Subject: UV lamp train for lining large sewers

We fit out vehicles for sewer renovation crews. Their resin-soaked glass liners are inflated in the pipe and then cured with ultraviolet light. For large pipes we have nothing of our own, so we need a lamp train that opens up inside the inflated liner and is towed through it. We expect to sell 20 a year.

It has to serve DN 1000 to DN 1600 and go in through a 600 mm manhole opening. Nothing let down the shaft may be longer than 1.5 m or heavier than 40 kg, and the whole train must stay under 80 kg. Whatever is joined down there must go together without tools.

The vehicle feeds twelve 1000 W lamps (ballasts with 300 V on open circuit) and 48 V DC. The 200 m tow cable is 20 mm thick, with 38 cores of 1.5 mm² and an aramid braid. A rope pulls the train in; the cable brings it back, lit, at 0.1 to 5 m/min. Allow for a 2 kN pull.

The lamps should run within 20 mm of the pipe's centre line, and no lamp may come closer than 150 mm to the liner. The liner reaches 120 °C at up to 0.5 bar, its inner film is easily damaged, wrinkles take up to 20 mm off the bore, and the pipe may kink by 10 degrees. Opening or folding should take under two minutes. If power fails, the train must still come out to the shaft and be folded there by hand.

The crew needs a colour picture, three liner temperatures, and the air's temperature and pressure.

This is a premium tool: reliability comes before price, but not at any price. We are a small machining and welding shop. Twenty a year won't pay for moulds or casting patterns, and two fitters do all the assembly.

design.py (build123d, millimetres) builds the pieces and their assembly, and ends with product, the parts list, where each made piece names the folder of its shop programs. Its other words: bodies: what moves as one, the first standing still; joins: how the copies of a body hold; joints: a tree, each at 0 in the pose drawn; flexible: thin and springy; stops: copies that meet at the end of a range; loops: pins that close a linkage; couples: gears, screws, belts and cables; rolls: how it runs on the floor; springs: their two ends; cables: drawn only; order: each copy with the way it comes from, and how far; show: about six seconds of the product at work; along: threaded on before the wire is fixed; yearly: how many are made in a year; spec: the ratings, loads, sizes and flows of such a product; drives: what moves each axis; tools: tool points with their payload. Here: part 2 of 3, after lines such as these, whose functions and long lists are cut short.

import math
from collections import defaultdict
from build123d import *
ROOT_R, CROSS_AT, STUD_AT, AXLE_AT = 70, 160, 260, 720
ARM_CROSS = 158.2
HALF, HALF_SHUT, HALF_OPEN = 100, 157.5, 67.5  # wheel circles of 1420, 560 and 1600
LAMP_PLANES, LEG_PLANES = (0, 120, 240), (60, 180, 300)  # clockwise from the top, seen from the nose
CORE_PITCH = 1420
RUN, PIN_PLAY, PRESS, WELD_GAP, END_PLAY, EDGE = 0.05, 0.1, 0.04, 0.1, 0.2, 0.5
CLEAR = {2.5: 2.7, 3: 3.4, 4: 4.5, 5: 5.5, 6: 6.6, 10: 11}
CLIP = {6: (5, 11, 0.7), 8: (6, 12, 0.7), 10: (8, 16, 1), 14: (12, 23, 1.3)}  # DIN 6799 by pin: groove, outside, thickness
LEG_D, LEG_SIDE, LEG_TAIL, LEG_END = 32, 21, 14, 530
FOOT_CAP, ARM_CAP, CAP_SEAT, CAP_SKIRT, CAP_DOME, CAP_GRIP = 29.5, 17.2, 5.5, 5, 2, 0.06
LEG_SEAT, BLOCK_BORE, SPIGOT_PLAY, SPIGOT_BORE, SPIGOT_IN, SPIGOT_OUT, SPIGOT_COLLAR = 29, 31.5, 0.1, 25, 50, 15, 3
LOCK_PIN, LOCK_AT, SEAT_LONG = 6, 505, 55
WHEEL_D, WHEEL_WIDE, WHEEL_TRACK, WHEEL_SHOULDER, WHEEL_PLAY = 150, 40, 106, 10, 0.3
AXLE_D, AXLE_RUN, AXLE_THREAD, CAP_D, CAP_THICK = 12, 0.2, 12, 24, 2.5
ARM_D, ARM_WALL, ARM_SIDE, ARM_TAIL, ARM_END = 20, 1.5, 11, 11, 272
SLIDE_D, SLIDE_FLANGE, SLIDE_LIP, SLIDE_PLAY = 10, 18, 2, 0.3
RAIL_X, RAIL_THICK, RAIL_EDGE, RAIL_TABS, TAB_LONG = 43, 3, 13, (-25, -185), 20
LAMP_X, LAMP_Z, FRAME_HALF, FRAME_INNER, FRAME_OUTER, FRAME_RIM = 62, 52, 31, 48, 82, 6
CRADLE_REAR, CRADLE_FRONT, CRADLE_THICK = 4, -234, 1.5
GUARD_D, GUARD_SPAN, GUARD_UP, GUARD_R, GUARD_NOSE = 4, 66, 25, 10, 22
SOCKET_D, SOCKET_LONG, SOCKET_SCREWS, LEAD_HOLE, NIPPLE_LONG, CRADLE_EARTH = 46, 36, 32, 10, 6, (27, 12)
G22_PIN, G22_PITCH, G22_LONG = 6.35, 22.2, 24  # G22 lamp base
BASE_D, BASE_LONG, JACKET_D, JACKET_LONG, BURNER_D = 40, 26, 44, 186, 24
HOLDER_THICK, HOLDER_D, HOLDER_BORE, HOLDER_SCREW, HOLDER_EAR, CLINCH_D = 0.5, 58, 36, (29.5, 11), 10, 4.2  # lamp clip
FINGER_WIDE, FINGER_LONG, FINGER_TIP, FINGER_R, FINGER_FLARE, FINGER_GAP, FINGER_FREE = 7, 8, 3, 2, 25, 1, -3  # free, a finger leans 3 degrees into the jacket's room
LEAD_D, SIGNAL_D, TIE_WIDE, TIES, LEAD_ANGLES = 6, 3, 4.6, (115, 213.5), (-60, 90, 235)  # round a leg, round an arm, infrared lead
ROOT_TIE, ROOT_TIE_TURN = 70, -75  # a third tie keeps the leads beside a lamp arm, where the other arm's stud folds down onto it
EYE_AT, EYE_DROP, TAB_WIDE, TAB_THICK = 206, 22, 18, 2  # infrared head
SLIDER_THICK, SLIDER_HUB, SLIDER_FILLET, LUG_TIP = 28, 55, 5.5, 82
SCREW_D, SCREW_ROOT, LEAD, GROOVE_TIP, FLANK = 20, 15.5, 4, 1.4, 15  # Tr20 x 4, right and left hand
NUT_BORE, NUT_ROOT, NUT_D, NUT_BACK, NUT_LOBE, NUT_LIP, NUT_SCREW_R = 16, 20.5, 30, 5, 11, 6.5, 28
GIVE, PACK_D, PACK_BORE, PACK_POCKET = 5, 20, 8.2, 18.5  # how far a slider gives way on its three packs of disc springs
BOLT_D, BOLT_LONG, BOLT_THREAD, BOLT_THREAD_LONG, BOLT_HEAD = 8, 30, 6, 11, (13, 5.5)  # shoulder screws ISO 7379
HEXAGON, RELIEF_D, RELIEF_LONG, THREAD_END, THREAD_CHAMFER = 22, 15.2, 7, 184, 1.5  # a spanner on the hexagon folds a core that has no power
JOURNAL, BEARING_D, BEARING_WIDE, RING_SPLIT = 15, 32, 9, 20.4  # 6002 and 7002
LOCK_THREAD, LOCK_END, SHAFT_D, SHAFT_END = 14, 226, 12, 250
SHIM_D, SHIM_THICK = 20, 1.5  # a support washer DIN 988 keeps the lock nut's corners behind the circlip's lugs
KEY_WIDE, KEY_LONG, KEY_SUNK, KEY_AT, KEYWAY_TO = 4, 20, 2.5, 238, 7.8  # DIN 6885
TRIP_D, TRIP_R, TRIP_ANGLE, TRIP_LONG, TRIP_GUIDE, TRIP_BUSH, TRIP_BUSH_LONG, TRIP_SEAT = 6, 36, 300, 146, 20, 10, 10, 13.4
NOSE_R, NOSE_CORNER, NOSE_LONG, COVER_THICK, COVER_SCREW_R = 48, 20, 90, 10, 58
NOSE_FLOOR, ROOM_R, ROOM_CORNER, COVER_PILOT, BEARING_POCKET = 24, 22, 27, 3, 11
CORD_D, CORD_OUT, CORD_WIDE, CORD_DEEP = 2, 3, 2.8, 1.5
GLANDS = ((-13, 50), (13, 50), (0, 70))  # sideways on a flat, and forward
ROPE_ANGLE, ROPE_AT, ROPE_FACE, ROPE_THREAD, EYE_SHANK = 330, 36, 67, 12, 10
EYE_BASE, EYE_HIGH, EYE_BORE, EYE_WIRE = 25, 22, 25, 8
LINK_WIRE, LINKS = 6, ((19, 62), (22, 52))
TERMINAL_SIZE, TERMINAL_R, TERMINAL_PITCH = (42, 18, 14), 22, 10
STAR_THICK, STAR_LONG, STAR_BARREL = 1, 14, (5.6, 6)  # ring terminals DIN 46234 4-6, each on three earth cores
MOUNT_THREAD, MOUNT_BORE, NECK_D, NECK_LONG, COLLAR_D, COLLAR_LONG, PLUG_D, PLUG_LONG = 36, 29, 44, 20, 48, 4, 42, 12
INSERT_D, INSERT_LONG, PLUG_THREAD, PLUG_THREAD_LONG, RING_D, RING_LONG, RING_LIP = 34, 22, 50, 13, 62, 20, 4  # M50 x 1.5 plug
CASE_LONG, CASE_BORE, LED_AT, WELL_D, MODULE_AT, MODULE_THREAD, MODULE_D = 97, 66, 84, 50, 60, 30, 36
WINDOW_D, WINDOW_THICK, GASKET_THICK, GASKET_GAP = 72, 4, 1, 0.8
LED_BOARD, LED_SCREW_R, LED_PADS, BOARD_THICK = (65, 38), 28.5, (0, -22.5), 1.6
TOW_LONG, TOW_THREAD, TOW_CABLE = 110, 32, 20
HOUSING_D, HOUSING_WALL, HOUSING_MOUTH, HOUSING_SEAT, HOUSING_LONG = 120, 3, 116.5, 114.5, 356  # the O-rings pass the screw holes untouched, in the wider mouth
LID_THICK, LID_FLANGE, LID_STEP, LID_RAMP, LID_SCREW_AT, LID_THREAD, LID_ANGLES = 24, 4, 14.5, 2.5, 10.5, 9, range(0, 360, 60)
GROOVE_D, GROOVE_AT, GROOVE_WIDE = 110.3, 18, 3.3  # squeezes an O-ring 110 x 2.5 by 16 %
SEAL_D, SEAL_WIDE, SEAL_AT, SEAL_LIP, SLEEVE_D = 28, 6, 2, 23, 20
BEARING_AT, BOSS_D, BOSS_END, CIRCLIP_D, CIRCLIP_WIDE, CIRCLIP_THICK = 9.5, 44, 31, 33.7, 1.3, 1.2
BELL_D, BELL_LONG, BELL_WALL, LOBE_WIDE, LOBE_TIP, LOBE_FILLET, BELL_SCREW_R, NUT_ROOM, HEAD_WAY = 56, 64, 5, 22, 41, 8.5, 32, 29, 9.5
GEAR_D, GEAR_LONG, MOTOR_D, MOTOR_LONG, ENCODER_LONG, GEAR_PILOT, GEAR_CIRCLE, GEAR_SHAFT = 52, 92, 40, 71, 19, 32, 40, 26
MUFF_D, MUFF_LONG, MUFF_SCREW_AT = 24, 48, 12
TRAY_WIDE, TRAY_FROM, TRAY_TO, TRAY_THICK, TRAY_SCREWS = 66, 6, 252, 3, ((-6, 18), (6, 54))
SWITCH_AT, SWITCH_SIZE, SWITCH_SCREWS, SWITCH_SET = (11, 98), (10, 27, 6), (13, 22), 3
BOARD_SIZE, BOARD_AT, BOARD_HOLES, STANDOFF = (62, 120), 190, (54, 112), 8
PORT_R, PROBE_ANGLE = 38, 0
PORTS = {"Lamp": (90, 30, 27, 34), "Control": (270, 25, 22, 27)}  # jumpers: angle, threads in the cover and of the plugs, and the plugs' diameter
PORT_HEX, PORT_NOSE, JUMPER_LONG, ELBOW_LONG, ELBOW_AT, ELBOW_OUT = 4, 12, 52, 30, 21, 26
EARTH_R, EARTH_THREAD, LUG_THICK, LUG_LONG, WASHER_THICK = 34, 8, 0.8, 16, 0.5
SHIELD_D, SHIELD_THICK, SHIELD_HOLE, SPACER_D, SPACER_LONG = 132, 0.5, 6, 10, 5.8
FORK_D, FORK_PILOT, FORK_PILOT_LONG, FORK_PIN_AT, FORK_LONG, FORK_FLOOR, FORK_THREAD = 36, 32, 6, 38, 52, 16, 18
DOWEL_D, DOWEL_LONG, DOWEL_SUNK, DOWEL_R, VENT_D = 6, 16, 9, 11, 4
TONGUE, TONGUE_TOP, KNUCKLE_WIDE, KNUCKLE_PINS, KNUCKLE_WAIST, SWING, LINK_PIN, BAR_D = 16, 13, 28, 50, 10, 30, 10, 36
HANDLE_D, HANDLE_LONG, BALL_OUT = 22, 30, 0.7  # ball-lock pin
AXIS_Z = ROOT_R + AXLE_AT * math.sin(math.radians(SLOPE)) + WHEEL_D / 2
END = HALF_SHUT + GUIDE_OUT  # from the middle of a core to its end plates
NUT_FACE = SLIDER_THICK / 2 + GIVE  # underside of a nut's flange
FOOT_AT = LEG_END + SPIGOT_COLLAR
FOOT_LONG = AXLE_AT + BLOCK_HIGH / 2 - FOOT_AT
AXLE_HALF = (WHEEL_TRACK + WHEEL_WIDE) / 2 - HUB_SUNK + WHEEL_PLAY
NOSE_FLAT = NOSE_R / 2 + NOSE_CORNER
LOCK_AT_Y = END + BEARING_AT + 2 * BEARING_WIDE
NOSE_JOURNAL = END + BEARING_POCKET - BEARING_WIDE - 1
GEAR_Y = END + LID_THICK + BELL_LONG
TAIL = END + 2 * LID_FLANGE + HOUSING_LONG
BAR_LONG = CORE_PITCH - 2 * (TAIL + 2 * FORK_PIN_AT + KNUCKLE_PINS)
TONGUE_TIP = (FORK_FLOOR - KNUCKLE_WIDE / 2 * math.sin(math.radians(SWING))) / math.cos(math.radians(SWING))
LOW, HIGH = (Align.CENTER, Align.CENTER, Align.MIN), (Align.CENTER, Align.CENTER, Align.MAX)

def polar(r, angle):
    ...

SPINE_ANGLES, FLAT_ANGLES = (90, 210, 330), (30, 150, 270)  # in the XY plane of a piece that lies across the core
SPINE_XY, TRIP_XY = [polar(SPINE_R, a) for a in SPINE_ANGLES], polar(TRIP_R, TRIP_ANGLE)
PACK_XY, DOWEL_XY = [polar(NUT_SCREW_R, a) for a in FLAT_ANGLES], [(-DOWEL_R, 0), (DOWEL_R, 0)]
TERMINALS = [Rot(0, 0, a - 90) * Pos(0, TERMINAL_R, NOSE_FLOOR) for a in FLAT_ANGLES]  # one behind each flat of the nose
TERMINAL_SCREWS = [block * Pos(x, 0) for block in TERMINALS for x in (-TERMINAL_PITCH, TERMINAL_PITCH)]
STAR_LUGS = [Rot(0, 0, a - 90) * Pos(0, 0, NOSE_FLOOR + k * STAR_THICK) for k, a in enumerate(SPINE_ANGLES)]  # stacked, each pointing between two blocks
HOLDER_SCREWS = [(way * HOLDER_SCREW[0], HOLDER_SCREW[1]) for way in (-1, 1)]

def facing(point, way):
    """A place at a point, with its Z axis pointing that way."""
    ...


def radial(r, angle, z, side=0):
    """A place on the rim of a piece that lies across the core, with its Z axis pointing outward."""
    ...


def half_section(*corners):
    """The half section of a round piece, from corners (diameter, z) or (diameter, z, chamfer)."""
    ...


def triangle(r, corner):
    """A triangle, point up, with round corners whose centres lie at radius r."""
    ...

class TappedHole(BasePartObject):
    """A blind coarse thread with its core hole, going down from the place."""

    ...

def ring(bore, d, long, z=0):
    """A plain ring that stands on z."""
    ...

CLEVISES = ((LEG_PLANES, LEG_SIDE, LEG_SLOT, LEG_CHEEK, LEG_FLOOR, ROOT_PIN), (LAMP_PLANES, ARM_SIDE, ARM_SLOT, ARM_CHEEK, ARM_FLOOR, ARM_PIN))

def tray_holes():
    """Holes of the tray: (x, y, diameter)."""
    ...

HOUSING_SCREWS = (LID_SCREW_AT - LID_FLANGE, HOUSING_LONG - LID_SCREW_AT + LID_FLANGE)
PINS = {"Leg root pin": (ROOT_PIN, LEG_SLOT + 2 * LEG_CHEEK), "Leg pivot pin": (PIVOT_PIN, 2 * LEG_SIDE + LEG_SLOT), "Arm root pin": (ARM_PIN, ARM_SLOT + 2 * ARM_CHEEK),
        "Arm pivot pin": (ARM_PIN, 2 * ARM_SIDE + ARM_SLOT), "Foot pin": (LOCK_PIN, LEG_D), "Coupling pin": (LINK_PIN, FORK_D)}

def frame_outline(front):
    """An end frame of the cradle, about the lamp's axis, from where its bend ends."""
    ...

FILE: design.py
def tab_slots():
    with BuildSketch() as slots:
        with Locations(*[(RAIL_X + RAIL_THICK / 2 - LAMP_X, y) for y in RAIL_TABS]):
            Rectangle(RAIL_THICK + 0.2, TAB_LONG + 0.2)
    return slots.sketch


def make_lamp_cradle():
    t = CRADLE_THICK
    with BuildPart() as part:
        with BuildSketch(Plane.YZ) as channel:
            for inset, mode in ((0, Mode.ADD), (t, Mode.SUBTRACT)):
                with Locations(((CRADLE_REAR + CRADLE_FRONT) / 2, 0)):
                    RectangleRounded(CRADLE_REAR - CRADLE_FRONT - 2 * inset, 2 * (FRAME_HALF - inset) + 2 * t, 2 * t - inset, mode=mode)
            split(bisect_by=Plane.XZ.offset(FRAME_HALF - t), keep=Keep.TOP)
        extrude(amount=FRAME_INNER / 2, both=True)
        extrude(Plane.XZ.offset(-CRADLE_REAR) * frame_outline(False), t)
        extrude(Plane.XZ.offset(-CRADLE_FRONT - t) * frame_outline(True), t)
        extrude(tab_slots(), -2 * FRAME_HALF, mode=Mode.SUBTRACT)
    return part.part


FINGER_ROOT = JACKET_D / 2 + HOLDER_THICK + FINGER_R  # where a finger's bend begins


def lamp_clip_outline():
    with BuildSketch() as outline:
        Circle(HOLDER_D / 2)
        for x, y in HOLDER_SCREWS:
            with Locations(Rot(0, 0, math.degrees(math.atan2(y, x)))):
                SlotCenterPoint((0, 0), (math.hypot(x, y), 0), HOLDER_EAR)
        Circle(HOLDER_BORE / 2, mode=Mode.SUBTRACT)
        with PolarLocations(FINGER_ROOT / 2, 3, 90):
            Rectangle(FINGER_ROOT, FINGER_WIDE + 2 * FINGER_GAP, mode=Mode.SUBTRACT)
        with Locations(*HOLDER_SCREWS):
            Circle(CLEAR[3] / 2, mode=Mode.SUBTRACT)
    return outline.sketch


def make_lamp_clip():
    """A ring across the jacket's end keeps the lamp in its holder, and three spring fingers centre the quartz."""
    t, r = HOLDER_THICK, FINGER_R + HOLDER_THICK / 2
    with BuildPart() as part:
        extrude(lamp_clip_outline(), t)
        for angle in SPINE_ANGLES:
            with BuildSketch(Plane.XZ.rotated((0, 0, angle))):
                with BuildLine():
                    root = JernArc((FINGER_ROOT, t / 2), (-1, 0), r, -90)
                    finger = Line(root @ 1, root @ 1 + (root % 1) * FINGER_LONG)
                    flare = JernArc(finger @ 1, finger % 1, r, -FINGER_FLARE)
                    Line(flare @ 1, flare @ 1 + (flare % 1) * FINGER_TIP)
                trace(line_width=t)
            extrude(amount=FINGER_WIDE / 2, both=True)
    return part.part


def make_lamp_guard():
    half, rear, front = GUARD_SPAN / 2, CRADLE_REAR + 1, CRADLE_FRONT - GUARD_NOSE
    with BuildPart() as part:
        with BuildLine() as path:
            FilletPolyline((half, rear), (half, front), (-half, front), (-half, rear), radius=GUARD_R)
        with BuildSketch(Plane.XZ.offset(-rear)):
            with Locations((half, 0)):
                Circle(GUARD_D / 2)
        sweep(path=path.wire())
    return part.part


def sensor_tab_outline():
    with BuildSketch() as outline:
        with Locations((0, -EYE_DROP / 2)):
            SlotCenterToCenter(EYE_DROP, TAB_WIDE, rotation=90)
        split(bisect_by=Plane.XZ.offset(6), keep=Keep.TOP)
        Circle(ARM_D / 2, mode=Mode.SUBTRACT)
        with Locations((0, -EYE_DROP)):
            Circle(6.15, mode=Mode.SUBTRACT)
    return outline.sketch


def make_sensor_tab():
    with BuildPart() as part:
        extrude(sensor_tab_outline(), TAB_THICK)
    return part.part


# ---------------------------------------------------------------- Coupling

def fork_blank():
    with BuildPart() as part:
        revolve(half_section((0, -FORK_PILOT_LONG), (FORK_PILOT - 0.1, -FORK_PILOT_LONG, EDGE), (FORK_PILOT - 0.1, 0), (FORK_D, 0), (FORK_D, FORK_LONG, 2), (0, FORK_LONG)), Axis.Z)
        with Locations(facing((0, 0, -FORK_PILOT_LONG), (0, 0, -1))):
            TappedHole(10, FORK_THREAD)
    return part.part


def make_fork():
    with BuildPart() as part:
        add(fork_blank())
        with Locations((0, 0, FORK_PIN_AT - FORK_FLOOR)):
            Box(FORK_D, TONGUE + END_PLAY, FORK_LONG, align=LOW, mode=Mode.SUBTRACT)
        with Locations(Pos(0, 0, FORK_PIN_AT) * Rot(90, 0, 0)):
            Hole(LINK_PIN / 2)
        with Locations(*[(x, y, -FORK_PILOT_LONG) for x, y in DOWEL_XY]):
            Hole((DOWEL_D + RUN) / 2, DOWEL_LONG - DOWEL_SUNK + EDGE)
    return part.part


def make_knuckle():
    half, side = KNUCKLE_PINS / 2, KNUCKLE_WIDE / 2
    land = side - (TONGUE_TOP - TONGUE_TIP) / math.tan(math.radians(SWING))  # the lands meet the fork's floor at full swing
    with BuildPart() as part:
        Box(KNUCKLE_WIDE, KNUCKLE_WIDE, KNUCKLE_WAIST)
        with BuildSketch(Plane.YZ, Plane.XZ.rotated((180, 0, 0))):
            Polygon((-side, 0), (side, 0), (side, half + TONGUE_TIP), (land, half + TONGUE_TOP), (-land, half + TONGUE_TOP), (-side, half + TONGUE_TIP), align=None)
        extrude(amount=TONGUE / 2, both=True)
        with Locations(Pos(0, 0, -half) * Rot(90, 0, 0), Pos(0, 0, half) * Rot(0, 90, 0)):
            Hole(LINK_PIN / 2)
    return part.part


def make_coupling_tube():
    with BuildPart() as part:
        add(ring(FORK_PILOT, BAR_D, BAR_LONG, -BAR_LONG / 2))
        with Locations(radial(BAR_D / 2, 270, 0)):
            Hole(VENT_D / 2, BAR_D / 2)
    return part.part


# ---------------------------------------------------------------- Standard parts and bought units

def screw(kind, m, long):
    d, high, key = {"cap": {2.5: (4.5, 2.5, 2), 3: (5.5, 3, 2.5), 4: (7, 4, 3), 5: (8.5, 5, 4), 10: (16, 10, 8)},
                    "button": {3: (5.7, 1.65, 2), 4: (7.6, 2.2, 2.5), 5: (9.5, 2.75, 3), 6: (10.5, 3.3, 4)}}[kind][m]
    head = [(d, 0), (d, high, m / 10)] if kind == "cap" else [(d, 0), (d, 0.15 * high), (0.85 * d, 0.55 * high), (0.5 * d, high)]
    with BuildPart() as part:
        revolve(half_section((0, -long), (m, -long, m / 10), (m, 0), *head, (0, high)), Axis.Z)
        with BuildSketch(Plane.XY.offset(high)):
            RegularPolygon(key / 2, 6, major_radius=False)
        extrude(amount=-0.55 * high, mode=Mode.SUBTRACT)
    return part.part


def make_set_screw():
    with BuildPart() as part:
        revolve(half_section((0, -6), (4, -6, EDGE), (4, 0), (0, 0)), Axis.Z)
        with BuildSketch():
            RegularPolygon(1, 6, major_radius=False)
        extrude(amount=-2, mode=Mode.SUBTRACT)
    return part.part


def make_shoulder_screw():
    (d, high), shank, tip = BOLT_HEAD, BOLT_D - 0.02, -BOLT_LONG - BOLT_THREAD_LONG
    with BuildPart() as part:
        revolve(half_section((0, tip), (BOLT_THREAD, tip, EDGE), (BOLT_THREAD, -BOLT_LONG), (shank, -BOLT_LONG), (shank, 0), (d, 0), (d, high, EDGE), (0, high)), Axis.Z)
        with BuildSketch(Plane.XY.offset(high)):
            RegularPolygon(2, 6, major_radius=False)
        extrude(amount=-3.3, mode=Mode.SUBTRACT)
    return part.part


def make_clinch_nut():
    with BuildPart() as part:
        revolve(half_section((3, -0.9), (CLINCH_D, -0.9), (CLINCH_D, 0), (6.3, 0), (6.3, 1.5), (3, 1.5)), Axis.Z)
    return part.part


def make_ball_lock_pin():
    shank, balls = LINK_PIN - PIN_PLAY, -FORK_D - 2
    with BuildPart() as part:
        revolve(half_section((0, balls - 6), (shank, balls - 6, 1), (shank, 0), (15, 0), (15, 4), (12, 8), (12, HANDLE_LONG - 12), (HANDLE_D, HANDLE_LONG - 8),
                             (HANDLE_D, HANDLE_LONG - 4, 1), (9, HANDLE_LONG - 4), (9, HANDLE_LONG, 1), (0, HANDLE_LONG)), Axis.Z)
        with Locations(*[(0, way * (LINK_PIN / 2 + BALL_OUT - 2), balls) for way in (-1, 1)]):
            Sphere(2)
    return part.part


def hex_nut(m, flats, high):
    with BuildPart() as part:
        with BuildSketch():
            RegularPolygon(flats / 2, 6, major_radius=False)
            Circle(m / 2, mode=Mode.SUBTRACT)
        extrude(amount=high)
    return part.part


def thin_nut(m):
    return hex_nut(m, 1.5 * m, m / 2)


def e_clip(pin):
    groove, d, thick = CLIP[pin]
    with BuildPart() as part:
        with BuildSketch():
            Circle(d / 2)
            Circle(groove / 2, mode=Mode.SUBTRACT)
            Rectangle(d, 0.85 * groove, align=(Align.MIN, Align.CENTER), mode=Mode.SUBTRACT)
        extrude(amount=thick)
    return part.part


def o_ring(bore, cord):
    with BuildPart() as part:
        Torus((bore + cord) / 2, cord / 2)
    return part.part


def make_cover_seal():
    with BuildPart() as part:
        path = triangle(ROOM_R, ROOM_CORNER + CORD_OUT).wire()
        with BuildSketch(Plane(path @ 0, z_dir=path % 0)):
            Circle(CORD_D / 2)
        sweep(path=path)
    return part.part


def make_lip_seal():
    with BuildPart() as part:
        revolve(half_section((SEAL_D, 0), (SEAL_D, SEAL_WIDE), (SLEEVE_D + 1, SEAL_WIDE), (SLEEVE_D - 0.5, 2), (SLEEVE_D + 2, 0.5), (SLEEVE_D + 3.5, SEAL_WIDE - 2), (SEAL_D - 2.5, SEAL_WIDE - 2), (SEAL_D - 2.5, 0)), Axis.Z)
    return part.part


def circlip(bore, d):
    with BuildPart() as part:
        add(ring(bore, d, CIRCLIP_THICK))
        Box(d, 6, 4, align=(Align.MIN, Align.CENTER, Align.CENTER), mode=Mode.SUBTRACT)
    return part.part


def make_key():
    with BuildPart() as part:
        with BuildSketch():
            SlotOverall(KEY_LONG, KEY_WIDE)
        extrude(amount=KEY_WIDE)
    return part.part


def make_dowel():
    with BuildPart() as part:
        revolve(half_section((0, 0), (DOWEL_D, 0, 0.6), (DOWEL_D, DOWEL_LONG, 0.6), (0, DOWEL_LONG)), Axis.Z)
    return part.part


def make_gearmotor():
    motor, tail = GEAR_LONG + MOTOR_LONG, GEAR_LONG + MOTOR_LONG + ENCODER_LONG
    with BuildPart() as part:
        revolve(half_section((SHAFT_D + 0.1, -2), (GEAR_PILOT - RUN, -2, 0.3), (GEAR_PILOT - RUN, 0), (GEAR_D, 0, EDGE), (GEAR_D, GEAR_LONG, 1), (MOTOR_D, GEAR_LONG), (MOTOR_D, motor),
                             (MOTOR_D - 3, motor), (MOTOR_D - 3, tail, 1), (0, tail), (0, 20), (SHAFT_D + 0.1, 20)), Axis.Z)
        with PolarLocations(GEAR_CIRCLE / 2, 4, 45):
            Hole(2.5, 10)
    return part.part


def make_gearmotor_shaft():
    with BuildPart() as part:
        revolve(half_section((0, -GEAR_SHAFT), (SHAFT_D - 0.02, -GEAR_SHAFT, EDGE), (SHAFT_D - 0.02, 19.9), (0, 19.9)), Axis.Z)
        with BuildSketch(Plane.YZ.offset(SHAFT_D / 2 - KEY_SUNK)):
            with Locations((0, -GEAR_SHAFT / 2 - 2)):
                SlotOverall(KEY_LONG, KEY_WIDE, rotation=90)
        extrude(amount=KEY_WIDE)
    return part.part


def make_limit_switch():
    with BuildPart() as part:
        Box(*SWITCH_SIZE, align=(Align.CENTER, Align.MIN, Align.MIN))
        chamfer(part.edges().group_by(Axis.Z)[-1], EDGE)
        with Locations(*[(0, y) for y in SWITCH_SCREWS]):
            Hole(1.5, 4.5)
    return part.part


def fitting(thread, long, flats, high, body, bore=0):
    """A screw-in fitting: a thread below z = 0, a hexagon on it, and above that a body through corners (diameter, z)."""
    with BuildPart() as part:
        revolve(half_section((bore, -long), (thread, -long), (thread, 0), (body[0][0], 0), *body, (bore, body[-1][1])), Axis.Z)
        with BuildSketch():
            RegularPolygon(flats / 2, 6, major_radius=False)
            Circle(thread / 2 - 2, mode=Mode.SUBTRACT)
        extrude(amount=high)
    return part.part


def make_gland():
    return fitting(12, 8, 15, 3.5, [(12, 5.5), (16.7, 5.5), (16.7, 17), (12, 22)], LEAD_D + 0.5)


def make_blanking_plug():
    return fitting(12, 6, 15, 3, [(13, 3)])


def make_tow_gland():
    return fitting(TOW_THREAD, 12, 38, 8, [(34, 12), (42, 12), (42, 32), (30, 42), (26, 70)], TOW_CABLE + 0.5)


def feed_through(port):
    """A sealed bulkhead connector, screwed into the end cover, with a threaded nose at each end."""
    _, m, nose, flats = PORTS[port]
    with BuildPart() as part:
        add(fitting(m, LID_THICK, flats + 1, PORT_HEX, [(nose, PORT_HEX + 1 + PORT_NOSE)]))
        with Locations((0, 0, -LID_THICK)):
            Cylinder(nose / 2, 1 + PORT_NOSE, align=HIGH)
    return part.part


def jumper_plug(port):
    _, _, nose, d = PORTS[port]
    with BuildPart() as part:
        revolve(half_section((nose, 0), (d, 0, EDGE), (d, 18, EDGE), (d - 5, 18), (d - 5, JUMPER_LONG - 8), (d - 12, JUMPER_LONG), (0, JUMPER_LONG), (0, PORT_NOSE), (nose, PORT_NOSE)), Axis.Z)
    return part.part


def elbow_plug(port):
    """An angled plug; its cable leaves along -X."""
    _, _, nose, d = PORTS[port]
    with BuildPart() as part:
        revolve(half_section((nose, 0), (d, 0, EDGE), (d, 14, EDGE), (d - 4, 14), (d - 4, ELBOW_LONG, 2), (0, ELBOW_LONG), (0, PORT_NOSE), (nose, PORT_NOSE)), Axis.Z)
        with BuildSketch(Plane.YZ):
            with Locations((0, ELBOW_AT)):
                RectangleRounded(d - 12, 13, 6)
        extrude(amount=-ELBOW_OUT)
    return part.part


def probe(body):
    """A screw-in sensor with an M8 plug thread on its inner end."""
    with BuildPart() as part:
        add(fitting(12, LID_THICK, 17, 7, body))
        with Locations((0, 0, -LID_THICK)):
            Cylinder(4, 8, align=HIGH)
    return part.part


def make_probe_plug():
    with BuildPart() as part:
        revolve(half_section((8, 0), (11, 0, EDGE), (11, 12), (9, 12), (7, 26), (0, 26), (0, 7), (8, 7)), Axis.Z)
    return part.part


def make_air_probe():
    return probe([(13, 10), (4, 14), (4, 38)])


def make_pressure_sensor():
    return probe([(16, 26), (6, 28)])


def ring_terminal(thick, long, wide, barrel):
    with BuildPart() as part:
        with BuildSketch():
            Circle(4)
            Rectangle(wide, long, align=(Align.CENTER, Align.MAX))
            Circle(2.15, mode=Mode.SUBTRACT)
        extrude(amount=thick)
        with Locations((0, barrel / 2 - long, 0)):
            Box(wide, barrel, wide, align=LOW)
    return part.part


def make_earth_lug():
    return ring_terminal(LUG_THICK, LUG_LONG, 4, 8)


def make_earth_star_lug():
    return ring_terminal(STAR_THICK, STAR_LONG, *STAR_BARREL)


def make_infrared_head():
    with BuildPart() as part:
        revolve(half_section((0, -20), (12, -20, 1), (12, 0), (16, 0), (16, 8, EDGE), (11, 8), (11, 5), (0, 5)), Axis.Z)
    return part.part


def make_terminal_block():
    with BuildPart() as part:
        Box(*TERMINAL_SIZE, align=LOW)
        fillet(part.edges().filter_by(Axis.Z), 2)
        with GridLocations(2 * TERMINAL_PITCH, 0, 2, 1):
            Hole(CLEAR[3] / 2)
        with Locations((0, 0, TERMINAL_SIZE[2])):
            with GridLocations(TERMINAL_PITCH, 9, 4, 2):
                Hole(2.5, 3)
    return part.part


def make_insert():
    with BuildPart() as part:
        revolve(half_section((0, 0), (INSERT_D - RUN, 0, EDGE), (INSERT_D - RUN, INSERT_LONG, EDGE), (0, INSERT_LONG)), Axis.Z)
    return part.part


def make_camera_module():
    with BuildPart() as part:
        revolve(half_section((0, -10), (MODULE_THREAD, -10, EDGE), (MODULE_THREAD, 0), (MODULE_D, 0), (MODULE_D, 36, 1), (28, 36), (22, 32), (12, 33.5), (0, 34)), Axis.Z)
    return part.part


def make_window():
    with BuildPart() as part:
        Cylinder(WINDOW_D / 2, WINDOW_THICK, align=LOW)
    return part.part


def make_window_seal():
    lip, back, top = CASE_BORE, WINDOW_D + 2 * GASKET_THICK, WINDOW_THICK + GASKET_THICK
    with BuildPart() as part:
        revolve(half_section((lip, -GASKET_THICK), (back, -GASKET_THICK), (back, top), (lip, top), (lip, WINDOW_THICK), (WINDOW_D, WINDOW_THICK), (WINDOW_D, 0), (lip, 0)), Axis.Z)
    return part.part


def make_lamp_socket():
    with BuildPart() as part:
        revolve(half_section((0, 0), (LEAD_D + 0.5, 0), (LEAD_D + 0.5, -NIPPLE_LONG), (LEAD_HOLE - 0.6, -NIPPLE_LONG, EDGE), (LEAD_HOLE - 0.6, 0),
                             (SOCKET_D, 0, 1), (SOCKET_D, SOCKET_LONG, 2), (0, SOCKET_LONG)), Axis.Z)
        with GridLocations(SOCKET_SCREWS, 0, 2, 1):
            Hole(2, 9)
        with Locations(*[(0, y, SOCKET_LONG) for y in (-G22_PITCH / 2, G22_PITCH / 2)]):
            Hole(G22_PIN / 2, G22_LONG + 1)
    return part.part


def make_lamp():
    tip = BASE_LONG + JACKET_LONG - 30
    with BuildPart() as part:
        revolve(half_section((0, 0), (BASE_D, 0, 1), (BASE_D, BASE_LONG, 1), (12, BASE_LONG), (12, BASE_LONG + 20), (BURNER_D, BASE_LONG + 30), (BURNER_D, tip - 24), (12, tip - 14), (12, tip, 2), (0, tip)), Axis.Z)
        with GridLocations(0, G22_PITCH, 1, 2):
            Cylinder(G22_PIN / 2, G22_LONG, align=HIGH)
    return part.part


def make_lamp_jacket():
    return ring(BASE_D, JACKET_D, JACKET_LONG, BASE_LONG - 12)


def cable_tie(tube, leads):
    """A steel band round a tube and the leads (diameter, angle) that lie on it."""
    with BuildPart() as part:
        with BuildSketch():
            for band, mode in ((0.3, Mode.ADD), (0, Mode.SUBTRACT)):
                with BuildSketch(mode=mode):
                    Circle(tube / 2 + band)
                    with Locations(*[polar(tube / 2 + d / 2 - 0.5, angle) for d, angle in leads[:1]]):
                        Circle(leads[0][0] / 2 + 0.6 + band)
                    for d, angle in leads[1:]:
                        with Locations(polar(tube / 2 + d / 2 - 0.5, angle)):
                            Circle(d / 2 + 0.6 + band)
        extrude(amount=TIE_WIDE / 2, both=True)
    return part.part


def end_cap(d, seat):
    """A pressed cap whose skirt grips in the seat of a tube that ends at z = 0."""
    bore = seat + CAP_GRIP
    with BuildPart() as part:
        revolve(half_section((bore - 2, -CAP_SKIRT), (bore, -CAP_SKIRT, 0.3), (bore, 0), (d, 0), (d, EDGE), (0.7 * d, CAP_DOME), (0, CAP_DOME), (0, EDGE), (bore - 2, 0)), Axis.Z)
    return part.part


def make_rope_eye():
    """A swivel eye: the ring turns on its screw into the line of the pull."""
    with BuildPart() as part:
        revolve(half_section((0, -EYE_SHANK), (8, -EYE_SHANK, EDGE), (8, 0), (EYE_BASE, 0), (EYE_BASE, 6, 1), (13, 10), (13, 13, 0.8), (0, 13)), Axis.Z)
        with Locations((0, 0, EYE_HIGH)):
            Torus((EYE_BORE + EYE_WIRE) / 2, EYE_WIRE / 2, rotation=(0, 90, 0))
        with BuildSketch(Plane.XY.offset(13)):
            RegularPolygon(3, 6, major_radius=False)
        extrude(amount=-4, mode=Mode.SUBTRACT)
    return part.part


def chain_link(wire, wide, long):
    """An oval link that hangs from the origin, the middle of its top wire."""
    with BuildPart() as part:
        with BuildSketch(mode=Mode.PRIVATE) as oval:
            with Locations((0, -long / 2)):
                SlotOverall(long, wide, rotation=90)
        path = oval.sketch_local.wire()
        with BuildSketch(Plane(path @ 0, z_dir=path % 0)):
            Circle(wire / 2)
        sweep(path=path)
    return part.part


# ---------------------------------------------------------------- Where the copies go, what holds them, and in which order
places, bodies = defaultdict(list), defaultdict(list)
joins, joints, loops, couples, stops, springs, drives, wheels, cables = [], [], [], [], [], [], [], [], []
X, Y, Z = Vector(1, 0, 0), Vector(0, 1, 0), Vector(0, 0, 1)
FORE, AFT, SIDE = Rot(90, 0, 0), Rot(0, 0, 180) * Rot(90, 0, 0), Rot(0, 90, 0)  # a piece's Z toward the nose, toward the tail, sideways
OVER = Rot(0, 180, 0)


def at(frame, point=(0, 0, 0)):
    return [round(v, 4) for v in (frame * Pos(*point)).position]


def way(frame, direction):
    return [round(v, 6) for v in ((frame * Pos(*direction)).position - frame.position).normalized()]


def fit(piece, place, body):
    """Adds a copy to a body, and gives its name."""
    places[piece].append(place)
    bodies[body].append(copy := f"{piece}-{len(places[piece])}")
    return copy


def place_of(copy):
    piece, _, number = copy.rpartition("-")
    return places[piece][int(number) - 1]


def put(copies, frame=None, direction=Z, travel=30):
    """A step of assembly: the copies come from that direction of the frame."""
    step = {"put": [copies] if isinstance(copies, str) else list(copies)}
    return step | {"from": way(frame, direction), "travel": travel} if frame else step


def drive_in(copies, travel=25, direction=Z):
    """Each copy comes in along an axis of its own."""
    return [put(copy, place_of(copy), direction, travel) for copy in copies]


def group(name, steps, frame, direction, travel):
    return [{"group": name, "steps": steps}, put("@" + name, frame, direction, travel)]


def hinge(name, on, moves, frame, axis=X, **more):
    joints.append({"name": name, "type": "hinge", "on": on, "moves": moves, "at": at(frame), "axis": way(frame, axis), **more})


def pinned(pin, place, body, clip_from=0):
    """A headed pin with its clip."""
    d, grip = PINS[pin]
    clip = fit(f"Clip {CLIP[d][0]}", place * Pos(0, 0, -grip - END_PLAY - CLIP[d][2]) * Rot(0, 0, clip_from + 180), body)
    return drive_in([fit(pin, place, body)], grip + 10) + drive_in([clip], 20, -X)


def earthed(place, body):
    """An earth lug on bare metal, under a toothed washer and a screw of its own."""
    stack = ("Earth lug", 0), ("Toothed washer", LUG_THICK), ("Earth screw", LUG_THICK + WASHER_THICK)
    return drive_in([fit(piece, place * Pos(0, 0, z), body) for piece, z in stack])


def cable(d, finish, *points):
    """A cable through points (body, frame, point, direction)."""
    cables.append({"d": d, "finish": finish, "through": [[body, at(frame, point), way(frame, direction)] for body, frame, point, direction in points]})


def nose_frame(core):
    return core * Pos(0, -END, 0) * FORE


def plug_frame(core):
    """The face of the nose socket's collar, on which camera or tow plug seats."""
    return nose_frame(core) * Pos(0, 0, NOSE_LONG + COVER_THICK + NECK_LONG + COLLAR_LONG)


def cover_frame(core):
    return core * Pos(0, TAIL, 0) * FORE


def port_frame(core, port):
    """A jumper's port on the outside of the end cover, with Z pointing inward and Y away from the axis."""
    return cover_frame(core) * Rot(0, 0, PORTS[port][0] - 90) * Pos(0, PORT_R)


def jumper_frame(core, port):
    return port_frame(core, port) * OVER * Pos(0, 0, PORT_HEX + 1)


def crossing(plane):
    """How far from its root an arm in that plane is crossed, and its slope."""
    cross = CROSS_AT if plane in LEG_PLANES else ARM_CROSS
    return cross, math.degrees(math.acos(HALF / cross))


def arm_frame(core, plane, side, turn):
    """The root of the arm that rises toward the tail (turn 0) or toward the nose (turn 180)."""
    return core * Rot(0, plane, 0) * Rot(0, 0, turn) * Pos(side, -HALF, ROOT_R) * Rot(crossing(plane)[1], 0, 0)


def carrier_frame(core, plane):
    out, up = polar(STUD_AT, crossing(plane)[1])
    return core * Rot(0, plane, 0) * Pos(0, out - HALF, ROOT_R + up)


def seated(*cores):
    """The sliders of those cores, where the preload of their spring packs keeps them."""
    return {f"{end} slider {n}": 0 for n in cores for end in ("front", "rear")}


def fit_spine(n, core):
    """Nose, spine tubes, spindle and sliders."""
    frame, spindle_body, nose, aft = f"core {n}", f"spindle {n}", nose_frame(core), core * AFT
    block = fit("Nose", nose, frame)
    tubes = [fit("Spine tube", core * Pos(x, -END, z) * AFT, frame) for x, z in SPINE_XY]
    spindle = fit("Spindle", aft, spindle_body)
    bearing = nose * Pos(0, 0, NOSE_JOURNAL - END)
    inner, outer = fit("Nose bearing inner ring", bearing, spindle_body), fit("Nose bearing outer ring", bearing, frame)
    joins.append([inner, spindle, "press"])
    hinge(f"spread {n}", frame, spindle_body, core, Y, range=[(HALF - HALF_SHUT) * 360 / LEAD, (HALF - HALF_OPEN) * 360 / LEAD], after=seated(n))
    steps, ends, floor = [put(spindle)], {}, SLIDER_THICK / 2 - PACK_POCKET
    for end, sign, nut_piece, turn in (("front", -1, "Left nut", FORE), ("rear", 1, "Right nut", AFT)):
        body, driven, place = f"{end} slider {n}", f"{end} nut {n}", core * Pos(0, sign * HALF, 0) * turn
        slider, nut = fit("Slider", place, body), fit(nut_piece, place, driven)
        guides = [fit("Guide bush", place * Pos(x, y), body) for x, y in SPINE_XY]
        clips = [fit("Guide circlip", place * Pos(x, y, -SLIDER_THICK / 2 - CIRCLIP_THICK), body) for x, y in SPINE_XY]
        packs = [fit("Spring pack", place * Pos(x, y, floor), body) for x, y in PACK_XY]
        screws = [fit("Shoulder screw", place * Pos(x, y, NUT_FACE + NUT_LIP), body) for x, y in PACK_XY]
        joins.extend([guide, slider, "press"] for guide in guides)
        joins.extend([clip, guide, "snap"] for clip, guide in zip(clips, guides))
        springs.extend({"copy": pack, "from": [body, at(place, (x, y, floor))], "to": [driven, at(place, (x, y, NUT_FACE))]} for pack, (x, y) in zip(packs, PACK_XY))
        nut_steps = [put(nut, place, Z, 40)]
        if end == "rear":  # the limit switches follow the nut, because the slider gives way on its springs
            rod = fit("Trip rod", place * Pos(*TRIP_XY, SLIDER_THICK / 2), driven)
            nut_steps = group(driven, [put(nut), put(rod, place * Rot(0, 0, TRIP_ANGLE), X, 15)], place, Z, 40)
        steps += group(body, [put(slider), put(guides, place, Z, 85), put(clips, place, -Z, 55), put(packs, place, Z, 40), *nut_steps, put(screws, place, Z, 45)], place, Z, 220)
        steps[-1] |= {"lead": sign * LEAD, "at": at(core)}
        joints.append({"name": driven, "type": "slide", "on": frame, "moves": driven, "at": at(place), "axis": way(core, Y * -sign), "range": [HALF - HALF_SHUT, HALF - HALF_OPEN], "after": seated(n)})
        joints.append({"name": body, "type": "slide", "on": driven, "moves": body, "at": at(place), "axis": way(core, Y * sign), "range": [0, GIVE], "holds_by": [screws[0], nut],
                       "after": {other: 0 for other in seated(n) if other != body}})
        couples.append({"follows": driven, "drive": f"spread {n}", "ratio": LEAD / 360, "between": [nut, spindle], "left": sign < 0})
        stops.append({"joint": driven, "at": HALF - HALF_OPEN, "between": [nut, spindle]})
        stops.extend([{"joint": body, "at": 0, "between": [screws[0], nut]}, {"joint": body, "at": GIVE, "between": [slider, nut]}])
        ends[end] = guides[0]
    stops.append({"joint": f"front nut {n}", "at": HALF - HALF_SHUT, "between": [ends["front"], block]})
    stops.append({"joint": f"rear nut {n}", "at": HALF - HALF_SHUT, "between": [ends["rear"], f"Drive plate-{n}"]})
    return [put(block), put(tubes, aft), *group(f"spindle set {n}", steps + [put([inner, outer], nose)], aft, Z, 2 * END)]

def fit_drive(n, core):
    """Drive plate, bearings, gearmotor and the tray with its switches and board."""
    frame, turning, aft = f"core {n}", f"spindle {n}", core * AFT
    lid, bell_place, gear = aft * Pos(0, 0, END), aft * Pos(0, 0, END + LID_THICK), aft * Pos(0, 0, GEAR_Y)
    plate, seal = fit("Drive plate", lid, frame), fit("Lip seal", lid * Pos(0, 0, SEAL_AT), frame)
    trip_ring = fit("Trip rod seal", lid * Pos(*TRIP_XY, LID_THICK - (TRIP_SEAT + TRIP_BUSH_LONG) / 2), frame)
    trip_bush = fit("Trip bush", lid * Pos(*TRIP_XY, LID_THICK - TRIP_BUSH_LONG / 2), frame)
    o_ring = fit("Housing seal", lid * Pos(0, 0, GROOVE_AT + GROOVE_WIDE / 2), frame)
    joins.extend([[seal, plate, "press"], [trip_bush, plate, "press"]])
    sleeve = fit("Seal sleeve", aft * Pos(0, 0, THREAD_END), turning)
    joins.extend([[sleeve, f"Spindle-{n}", "glue"], *[[tube, plate, "glue"] for tube in bodies[frame] if tube.startswith("Spine tube")]])  # anaerobic sealant
    steps = [put(sleeve, aft, Z, 70)]
    steps += group(f"drive plate {n}", [put(plate), put(seal, aft, Z, 40), put(trip_ring, aft), put(trip_bush, aft), put(o_ring, aft)], aft, Z, 80)
    steps.append(put([fit("Spine nut", bell_place * Pos(x, y) * Rot(0, 0, a + 30), frame) for (x, y), a in zip(SPINE_XY, SPINE_ANGLES)], aft))
    for k in range(2):
        place = lid * Pos(0, 0, BEARING_AT + k * BEARING_WIDE)
        steps.append(put([fit("Thrust bearing inner ring", place, turning), fit("Thrust bearing outer ring", place, frame)], aft, Z, 60))
        joins.append([steps[-1]["put"][0], f"Spindle-{n}", "press"])
    steps.append(put(clip := fit("Circlip", aft * Pos(0, 0, LOCK_AT_Y), frame), aft, Z, 40))
    joins.append([clip, plate, "snap"])
    steps.append(put(fit("Support washer", aft * Pos(0, 0, LOCK_AT_Y), turning), aft, Z, 40))
    steps.append(put(fit("Lock nut", aft * Pos(0, 0, LOCK_AT_Y + SHIM_THICK), turning), aft, Z, 40))
    steps += drive_in([fit("Key", aft * radial(SHAFT_D / 2 - KEY_SUNK, 0, KEY_AT), turning)], 10)
    steps.append(put(fit("Muff", aft * Pos(0, 0, LOCK_END), turning), aft))
    steps += drive_in([fit("Set screw", aft * radial(MUFF_D / 2, 90, LOCK_END + MUFF_SCREW_AT), turning)], 10)
    bell, motor, shaft = fit("Motor bell", bell_place, frame), fit("Gearmotor", gear, frame), fit("Gearmotor shaft", gear, turning)
    screws = [fit("Cap screw M5x12", gear * Pos(*polar(GEAR_CIRCLE / 2, a), -BELL_WALL) * OVER, frame) for a in range(45, 360, 90)]
    steps += group(f"motor {n}", [put(bell), put([motor, shaft], aft), put(screws, aft, -Z, 75)], aft, Z, 70)
    steps.append(put([fit("Cap screw M5x75", gear * Pos(*polar(BELL_SCREW_R, a)), frame) for a in FLAT_ANGLES], aft, Z, 80))
    drives.append({"joint": f"spread {n}", "by": [motor, shaft], "rated": 29, "peak": 45, "speed": 180})  # 0.187 N m at 3.2 A and 7000 rpm, 0.29 N m at 4.8 A; 230:1 at 68 %

    under = core * Pos(0, END + LID_THICK, -LOBE_TIP)
    tray = fit("Board tray", under, frame)
    corners = [(x, y) for x, y, _ in tray_holes()[-4:]]
    posts = [fit("Standoff", under * Pos(x, y, -TRAY_THICK), frame) for x, y in corners]
    joins.extend([post, tray, "press"] for post in posts)
    top = STANDOFF - TRAY_THICK
    steps += group(f"tray {n}", [
        put(tray), put(posts, core, -Z), put([fit("Limit switch", under * Pos(-TRIP_XY[0], y), frame) for y in SWITCH_AT], core),
        put([fit("Button screw M3x6", under * Pos(-TRIP_XY[0], y + step, -TRAY_THICK) * OVER, frame) for y in SWITCH_AT for step in SWITCH_SCREWS], core, -Z),
        put(fit("Interface board", under * Pos(0, BOARD_AT, top), frame), core),
        put([fit("Button screw M3x6", under * Pos(x, y, top + BOARD_THICK), frame) for x, y in corners], core)], core, -Z, 40)
    return steps + [put([fit("Button screw M4x8", under * Pos(x, y, -TRAY_THICK) * OVER, frame) for x, y in TRAY_SCREWS], core, -Z)]


def fit_housing(n, core, leading):
    """Housing, end cover with its fork and connectors, and heat shield. The leads are plugged into the cover before it goes in."""
    frame, tube, lid = f"core {n}", core * AFT * Pos(0, 0, END + LID_FLANGE), cover_frame(core)
    cover = fit("End cover", lid, frame)
    dowels = [fit("Dowel", lid * Pos(x, y, FORK_PILOT_LONG + DOWEL_SUNK - DOWEL_LONG), frame) for x, y in DOWEL_XY]
    joins.extend([dowel, cover, "press"] for dowel in dowels)
    sensor, ports, plugs = lid * Pos(*polar(PORT_R, PROBE_ANGLE)), [], []
    for port in PORTS:  # whatever faces away from the supply has sockets, never pins
        ports.append(fit(f"{port} inlet" if leading else f"{port} outlet", port_frame(core, port) * OVER, frame))
        plugs.append(fit(f"{port} elbow with {'pins' if leading else 'sockets'}", port_frame(core, port) * Pos(0, 0, LID_THICK + 1), frame))
    ports.append(fit("Air probe" if leading else "Pressure sensor", sensor * OVER, frame))
    plugs.append(fit("Probe plug", sensor * Pos(0, 0, LID_THICK + 1), frame))
    steps = [put(fit("Drive housing", tube, frame), tube, Z, HOUSING_LONG)]
    steps += group(f"end cover {n}", [
        put(cover), put(dowels, tube), put(ports, tube, Z, 45), put(fit("Fork", core * AFT * Pos(0, 0, TAIL), frame), tube),
        put(fit("Bonded seal", lid * Pos(0, 0, LID_THICK), frame), lid), put(fit("Cap screw M10x35", lid * Pos(0, 0, LID_THICK + 1.5), frame), lid, Z, 40),
        *earthed(lid * Pos(-EARTH_R, 0, LID_THICK) * Rot(0, 0, 90), frame), put(fit("Housing seal", lid * Pos(0, 0, GROOVE_AT + GROOVE_WIDE / 2), frame), lid), put(plugs, lid)], tube, Z, 70)
    seats = [tube * radial(HOUSING_D / 2, a, z) for z in HOUSING_SCREWS for a in LID_ANGLES]
    shield, spacers = fit("Heat shield", tube, frame), [fit("Shield spacer", seat, frame) for seat in seats]
    joins.extend([spacer, shield, "weld"] for spacer in spacers)  # stud welded, so that they stay with the shield
    steps += group(f"shield {n}", [put(shield), *drive_in(spacers, 15, -Z)], tube, Z, HOUSING_LONG + 70)
    return steps + drive_in([fit("Button screw M5x16", seat * Pos(0, 0, (SHIELD_D - HOUSING_D) / 2 + SHIELD_THICK), frame) for seat in seats])


def fit_nose(n, core, leading):
    """What the nose holds, and its cover with the plug socket."""
    frame, nose = f"core {n}", nose_frame(core)
    face = nose * Pos(0, 0, NOSE_LONG + COVER_THICK)
    spare_gland, contacts = ("Gland", "Socket insert") if leading else ("Blanking plug", "Pin insert")  # the camera is fed from a nose, and the tow plug feeds one
    steps = [put([fit("Terminal block", nose * block, frame) for block in TERMINALS], nose, Z, 80),
             put([fit("Cap screw M3x20", nose * hole * Pos(0, 0, TERMINAL_SIZE[2]), frame) for hole in TERMINAL_SCREWS], nose, Z, 80)]
    star = [fit("Earth star lug", nose * lug * Rot(0, 0, 180), frame) for lug in STAR_LUGS]
    top = nose * Pos(0, 0, NOSE_FLOOR + len(STAR_LUGS) * STAR_THICK)
    steps += drive_in([*star, fit("Toothed washer", top, frame), fit("Cap screw M4x10", top * Pos(0, 0, WASHER_THICK), frame)], 80)
    for a in FLAT_ANGLES:
        steps.append(put([fit(piece, nose * radial(NOSE_FLAT, a, z, side), frame) for piece, (side, z) in zip(("Gland", "Gland", spare_gland), GLANDS)], nose * radial(0, a, 0)))
    steps.append(put(fit("Cover seal", nose * Pos(0, 0, NOSE_LONG - CORD_DEEP + CORD_D / 2), frame), nose))
    socket, insert = fit("Plug socket", face, frame), fit(contacts, plug_frame(core) * Pos(0, 0, PLUG_LONG - INSERT_LONG), frame)
    joins.append([insert, socket, "glue"])  # potted
    steps += group(f"nose cover {n}", [
        put(socket), put(insert, nose), put(fit("Plug seal", plug_frame(core) * Pos(0, 0, 6.35), frame), nose),
        put(fit("Ring nut", face * Pos(0, 0, NECK_LONG - RING_LIP), frame), nose, -Z, 55), put(fit("Nose cover", nose * Pos(0, 0, NOSE_LONG), frame), nose, -Z)], nose, Z, 20)
    return steps + [put([fit("Cap screw M5x20", face * Pos(*polar(COVER_SCREW_R, a)), frame) for a in SPINE_ANGLES], nose)]


def fit_foot(body, leg):
    """The plug-in foot of a leg, with its twin wheels."""
    line = leg * Pos(-LEG_SIDE, 0, 0) * Rot(-90, 0, 0)
    hub = leg * Pos(-LEG_SIDE, AXLE_AT, 0)
    tube, spigot = fit("Foot tube", line * Pos(0, 0, FOOT_AT), body), fit("Foot spigot", line * Pos(0, 0, LEG_END), body)
    block, axle = fit("Axle block", line * Pos(0, 0, AXLE_AT), body), fit("Axle", hub * SIDE, body)
    cap = fit("Foot cap", line * Pos(0, 0, FOOT_AT + FOOT_LONG), body)
    joins.extend([[spigot, tube, "weld"], [axle, block, "press"], [cap, tube, "press"]])  # TIG
    steps = [put(tube), put(spigot, line, -Z), put(block, line), put(axle, hub, X, 110), put(cap, line)]
    for name, out in (("a", hub * SIDE), ("b", hub * SIDE * OVER)):
        wheel_body = f"wheel {name} of {body}"
        wheel = fit("Wheel", out * Pos(0, 0, WHEEL_TRACK / 2), wheel_body)
        hinge(wheel_body, body, wheel_body, out * Pos(0, 0, WHEEL_TRACK / 2), Z)
        if at(hub)[2] < WHEEL_D:
            wheels.append([wheel_body, wheel])
        steps += drive_in([wheel, fit("Axle cap", out * Pos(0, 0, AXLE_HALF), body), fit("Button screw M6x12", out * Pos(0, 0, AXLE_HALF + CAP_THICK), body)], 45)
    return group(f"foot of {body}", steps, line, Z, SPIGOT_IN + 10) + pinned("Foot pin", leg * Pos(-LEG_SIDE, LOCK_AT, -LEG_D / 2) * OVER, body, 90)


def fit_scissor(n, core, plane, eyes):
    """Two crossed legs or lamp arms, and the lamp that they carry."""
    legs = plane in LEG_PLANES
    kind, (_, side, slot, cheek, _, _) = ("Leg", CLEVISES[0]) if legs else ("Arm", CLEVISES[1])
    cross, slope = crossing(plane)
    sector, steps, feet, names, posts = core * Rot(0, plane, 0), [], [], [], []
    for turn, rises, root, length in ((0, "rear", "front", "Short"), (180, "front", "rear", "Long")):
        body, arm, slider = f"{rises} {kind.lower()} {n}/{plane}", arm_frame(core, plane, side, turn), f"{root} slider {n}"
        post = arm * Pos(-side, STUD_AT, 0) * Rot(0, 0, turn) * SIDE
        tube, lamp_stud = fit("Leg" if legs else "Lamp arm", arm, body), fit(f"{length} {kind.lower()} stud", post, body)
        joins.append([lamp_stud, tube, "weld"])  # TIG
        build, sensor, pivots = [put(tube), put(lamp_stud, post, Z, 50)], [], (arm * SIDE, arm * Pos(0, cross, 0) * SIDE)
        if legs:
            seats = [fit(piece, place, body) for piece, place in zip(("Root boss", "Pivot boss"), pivots)]
            joins.extend([seat, tube, "weld"] for seat in seats)  # TIG
            build.append(put(seats, arm, X, 45))
        elif eyes and turn:
            eye = arm * Pos(0, EYE_AT, 0) * AFT
            tab = fit("Sensor tab", eye * Pos(0, 0, -TAB_THICK), body)
            joins.append([tab, tube, "weld"])  # TIG
            build.append(put(tab, arm, -Z))
            sensor = [put(fit("Infrared head", eye * Pos(0, -EYE_DROP), body), eye), put(fit("Sensor nut", eye * Pos(0, -EYE_DROP, -TAB_THICK - 6) * Rot(0, 0, 30), body), eye, -Z, 40)]
        bushes = [fit(piece, place, body) for piece, place in zip(("Root bush", "Pivot bush") if legs else ("Arm bush", "Arm bush"), pivots)]
        joins.extend([bush, seat, "press"] for bush, seat in zip(bushes, seats if legs else (tube, tube)))
        build.append(put(bushes, arm, X, 45))
        if not legs:
            build.append(put(cap := fit("Arm cap", arm * Pos(0, ARM_END, 0) * AFT, body), arm, Y))
            joins.append([cap, tube, "press"])
        elif not turn:
            build.append(put(fit("Pivot plate", arm * Pos(-side, CROSS_AT, 0) * SIDE, body), arm, -X, 15))
        steps += group(body, build + sensor, arm, Y, 60) + pinned(f"{kind} root pin", arm * Pos(slot / 2 + cheek, 0, 0) * Rot(-slope, 0, 0) * SIDE, slider, 180)
        hinge(body, slider, body, arm)
        feet += fit_foot(body, arm) if legs else []
        names.append(body)
        posts.append(post)
    back = arm_frame(core, plane, side, 0)
    steps += pinned(f"{kind} pivot pin", back * Pos(slot / 2, cross, 0) * Rot(-slope, 0, 0) * SIDE, names[0], 180)
    loops.append({"between": names, "at": at(back, (-side, cross, 0)), "axis": way(sector, X)})

    body, carrier = f"lamp {n}/{plane}", carrier_frame(core, plane)
    axis = carrier * Pos(LAMP_X, 0, LAMP_Z)
    seat = axis * Pos(0, CRADLE_REAR - CRADLE_THICK, 0) * FORE
    rail, cradle = fit("Lamp rail", carrier * Location(Plane.YZ.offset(RAIL_X)), body), fit("Lamp cradle", axis, body)
    guard, socket = fit("Lamp guard", axis * Pos(0, 0, GUARD_UP), body), fit("Lamp socket", seat, body)
    screws = [fit("Button screw M4x8", seat * Pos(x * SOCKET_SCREWS / 2, 0, -CRADLE_THICK) * OVER, body) for x in (-1, 1)]
    lamp, jacket = (fit(piece, seat * Pos(0, 0, SOCKET_LONG), body) for piece in ("UV lamp", "Lamp jacket"))
    joins.extend([[rail, cradle, "weld"], [guard, cradle, "weld"]])  # TIG
    joins.append([lamp, socket, "press"])  # the socket's sprung contacts grip the pins; the lamp pulls out by hand once its clip is off
    lug = axis * Pos(CRADLE_EARTH[0], CRADLE_REAR, CRADLE_EARTH[1]) * AFT
    earth = earthed(lug, body) + drive_in([fit("Earth nut", lug * Pos(0, 0, -CRADLE_THICK) * OVER, body)], 10)
    mouth = axis * Pos(0, CRADLE_FRONT - HOLDER_THICK, 0) * AFT
    nuts = [fit("Clinch nut", mouth * Pos(x, y, HOLDER_THICK + CRADLE_THICK), body) for x, y in HOLDER_SCREWS]
    joins.extend([nut, cradle, "press"] for nut in nuts)
    clip = [put(fit("Lamp clip", mouth, body), carrier, -Y, 15), put([fit("Button screw M3x6", mouth * Pos(x, y) * OVER, body) for x, y in HOLDER_SCREWS], carrier, -Y, 10)]
    steps += group(body, [put(cradle), put(nuts, carrier, Y, 10), put(rail, carrier, -Z), put(guard, carrier, -Y, 245), *earth, put(socket, carrier, -Y, 270), put(screws, carrier, Y)], carrier, X, 60)
    for name, post in zip(names, posts):
        cap = post * Pos(0, 0, RAIL_X + RAIL_THICK + END_PLAY)
        steps += drive_in([fit("Slide cap", cap, name), fit("Button screw M5x14", cap * Pos(0, 0, SLIDE_LIP), name)])
    hinge(body, names[0], body, carrier * Pos(RAIL_X + RAIL_THICK / 2, 0, 0))
    loops.append({"between": [body, names[1]], "type": "slot", "at": at(posts[1], (0, 0, RAIL_X + RAIL_THICK / 2)), "axis": way(sector, X), "along": way(sector, Y)})
    seats = [(along, 0) for along in TIES] + [(ROOT_TIE, ROOT_TIE_TURN)] * (not legs)
    ties = [fit(f"{kind} tie", back * Pos(0, along, 0) * FORE * Rot(0, 0, turn), names[0]) for along, turn in seats]
    joins.extend([tie, bodies[names[0]][0], "tie"] for tie in ties)  # all arm ties have the infrared lead's loop, though only six hold one
    return steps + feet + [{"put": ties, "in_place": "tied"}, put([lamp, jacket], carrier, -Y, 225), *clip]


def fit_core(n, core, leading):
    steps = fit_spine(n, core) + fit_drive(n, core) + fit_housing(n, core, leading) + fit_nose(n, core, leading)
    for plane in LEG_PLANES + LAMP_PLANES:
        steps += fit_scissor(n, core, plane, leading)
    return steps


def fit_camera(core):
    frame, plug = "core 1", plug_frame(core)
    case, insert = fit("Camera case", plug, frame), fit("Pin insert", plug * Pos(0, 0, PLUG_LONG), frame)
    joins.append([insert, case, "glue"])  # potted
    glass = CASE_LONG + GASKET_GAP  # the rim seal comes stretched over the glass
    return group("camera", [
        put(case), put(insert, plug, -Z, 45), put(fit("Camera module", plug * Pos(0, 0, MODULE_AT), frame), plug, Z, 55), put(fit("LED board", plug * Pos(0, 0, LED_AT), frame), plug),
        put([fit("Cap screw M2.5x6", plug * Pos(*polar(LED_SCREW_R, a), LED_AT + BOARD_THICK), frame) for a in SPINE_ANGLES], plug),
        put([fit(piece, plug * Pos(0, 0, glass), frame) for piece in ("Window", "Window seal")], plug), put(fit("Camera bezel", plug, frame), plug)], plug, Z, 25)


def fit_tow_plug(core):
    frame, plug = "core 2", plug_frame(core)
    shell, insert = fit("Tow plug", plug, frame), fit("Socket insert", plug * Pos(0, 0, PLUG_LONG), frame)
    joins.append([insert, shell, "glue"])  # potted
    return group("tow plug", [put(shell), put(insert, plug, -Z, 45), put(fit("Tow gland", plug * Pos(0, 0, TOW_LONG), frame), plug)], plug, Z, 25)


def fit_rope_eyes(cores):
    x, z = polar(ROPE_FACE + EYE_HIGH, ROPE_ANGLE)
    top = cores[0] * Pos(x, -END - ROPE_AT, z - (EYE_BORE - LINK_WIRE) / 2)
    near, far = (nose_frame(core) * radial(ROPE_FACE, ROPE_ANGLE, ROPE_AT) for core in cores)
    eye, link = fit("Bridle eye", near, "core 1"), fit("Bridle link", top * Rot(0, 0, 90) * FORE, "core 1")
    end = fit("Bridle end link", top * Pos(0, 0, LINK_WIRE - LINKS[0][1]) * FORE, "core 1")
    joins.extend([[link, eye, "linked"], [end, link, "linked"]])
    return [put([eye, link, end], near, Z, 25), put(fit("Rope eye", far * Rot(0, 0, 90), "core 2"), far, Z, 25)]


def fit_coupling(cores):
    """The bar between the cores, with a knuckle at each end. Gives the steps before and after the second core comes."""
    middle = cores[0] * Pos(0, CORE_PITCH / 2, 0)
    tube, forks, knuckles, yaw_pins, pitch_pins = fit("Coupling tube", middle * AFT, "bar"), [], [], [], []
    for n, core in enumerate(cores, 1):
        yaw = core * Pos(0, TAIL + FORK_PIN_AT, 0)
        pitch, body = yaw * Pos(0, KNUCKLE_PINS, 0), f"knuckle {n}"
        forks.append(fork := fit("Fork", pitch * Pos(0, FORK_PIN_AT, 0) * FORE * Rot(0, 0, 90), "bar"))
        knuckles.append(knuckle := fit("Knuckle", yaw * Pos(0, KNUCKLE_PINS / 2, 0) * AFT, body))
        joins.append([fork, tube, "weld"])  # TIG
        yaw_pins.append(pinned("Coupling pin", yaw * Pos(0, 0, FORK_D / 2), f"core {n}"))
        handle = pitch * Pos(FORK_D / 2, 0, 0) * SIDE
        pitch_pins += [put(knuckle, core, -Y, 40), put(pin := fit("Ball-lock pin", handle, "bar"), handle, Z, FORK_D + 10)]
        joins.append([pin, fork, "snap"])  # its balls spring out behind the fork, and its button lets them in: the cores part by hand
        cable(1.5, BRIGHT, ("bar", handle, (0, 6, 12), Y), ("bar", pitch, (44, 62, 0), (-0.3, 1, 0)), ("bar", pitch, (BAR_D / 2, FORK_PIN_AT + 18, 0), -X))  # lanyard
        chain = [(f"yaw {n}", f"core {n}", body, yaw, Z, f"Fork-{n}"), (f"pitch {n}", body, "bar", pitch, X, fork)]
        for name, near, far, place, axis, stop in chain if n == 1 else chain[::-1]:
            hinge(name, *((near, far) if n == 1 else (far, near)), place, axis, range=[-SWING, SWING], holds_by="load")
            stops.extend({"joint": name, "at": end, "between": [knuckle, stop]} for end in (-SWING, SWING))
    before = group("coupling", [put(tube), *drive_in(forks), *pitch_pins], middle, Y, 40) + yaw_pins[0]
    plugs = [fit(f"{port} plug with {contacts}", jumper_frame(core, port), f"core {n}") for port in PORTS for n, core, contacts in zip((1, 2), cores, ("sockets", "pins"))]
    return before, yaw_pins[1] + drive_in(plugs, 16)


A2, A1, C1, ALU, BRONZE, FKM = "stainless steel 304", "stainless steel 303", "stainless steel 420", "aluminium 6061-T6", "phosphor bronze", "rubber FKM"
BRIGHT, SILVER, DARK, RED = "stainless steel", "aluminium", "#1c1a26 anodised aluminium", "#9c1c30 anodised aluminium"

# Screws and nuts are set with high-temperature thread lock, the threads of spine tubes and plug sockets with sealant. Spine tubes and their nuts
# take 30 N m, which puts 110 MPa on the shoulders' 85 mm2. Bushes and axles are pressed to depth with a stepped mandrel.
# Cut edges that are drawn sharp are broken by 0.3, or by 0.1 on the 0.5 sheet of heat shield and lamp clips.
# Spindles, guides and pivots are greased. Folded and standing on one leg plane, a core loads each nut with 4.1 kN. With the friction of
# thread, cocked guides and pins that asks 22 N m of the spindle, or 38 N m for the first 3 s if all has run dry.
CORES = Pos(0, 0, AXIS_Z), Pos(0, CORE_PITCH, AXIS_Z) * Rot(0, 0, 180)
first, second = fit_core(1, CORES[0], True), fit_core(2, CORES[1], False)
before, after = fit_coupling(CORES)
order = first + fit_camera(CORES[0]) + before + group("core 2", second, CORES[0], Y, 60) + after + fit_tow_plug(CORES[1]) + fit_rope_eyes(CORES)
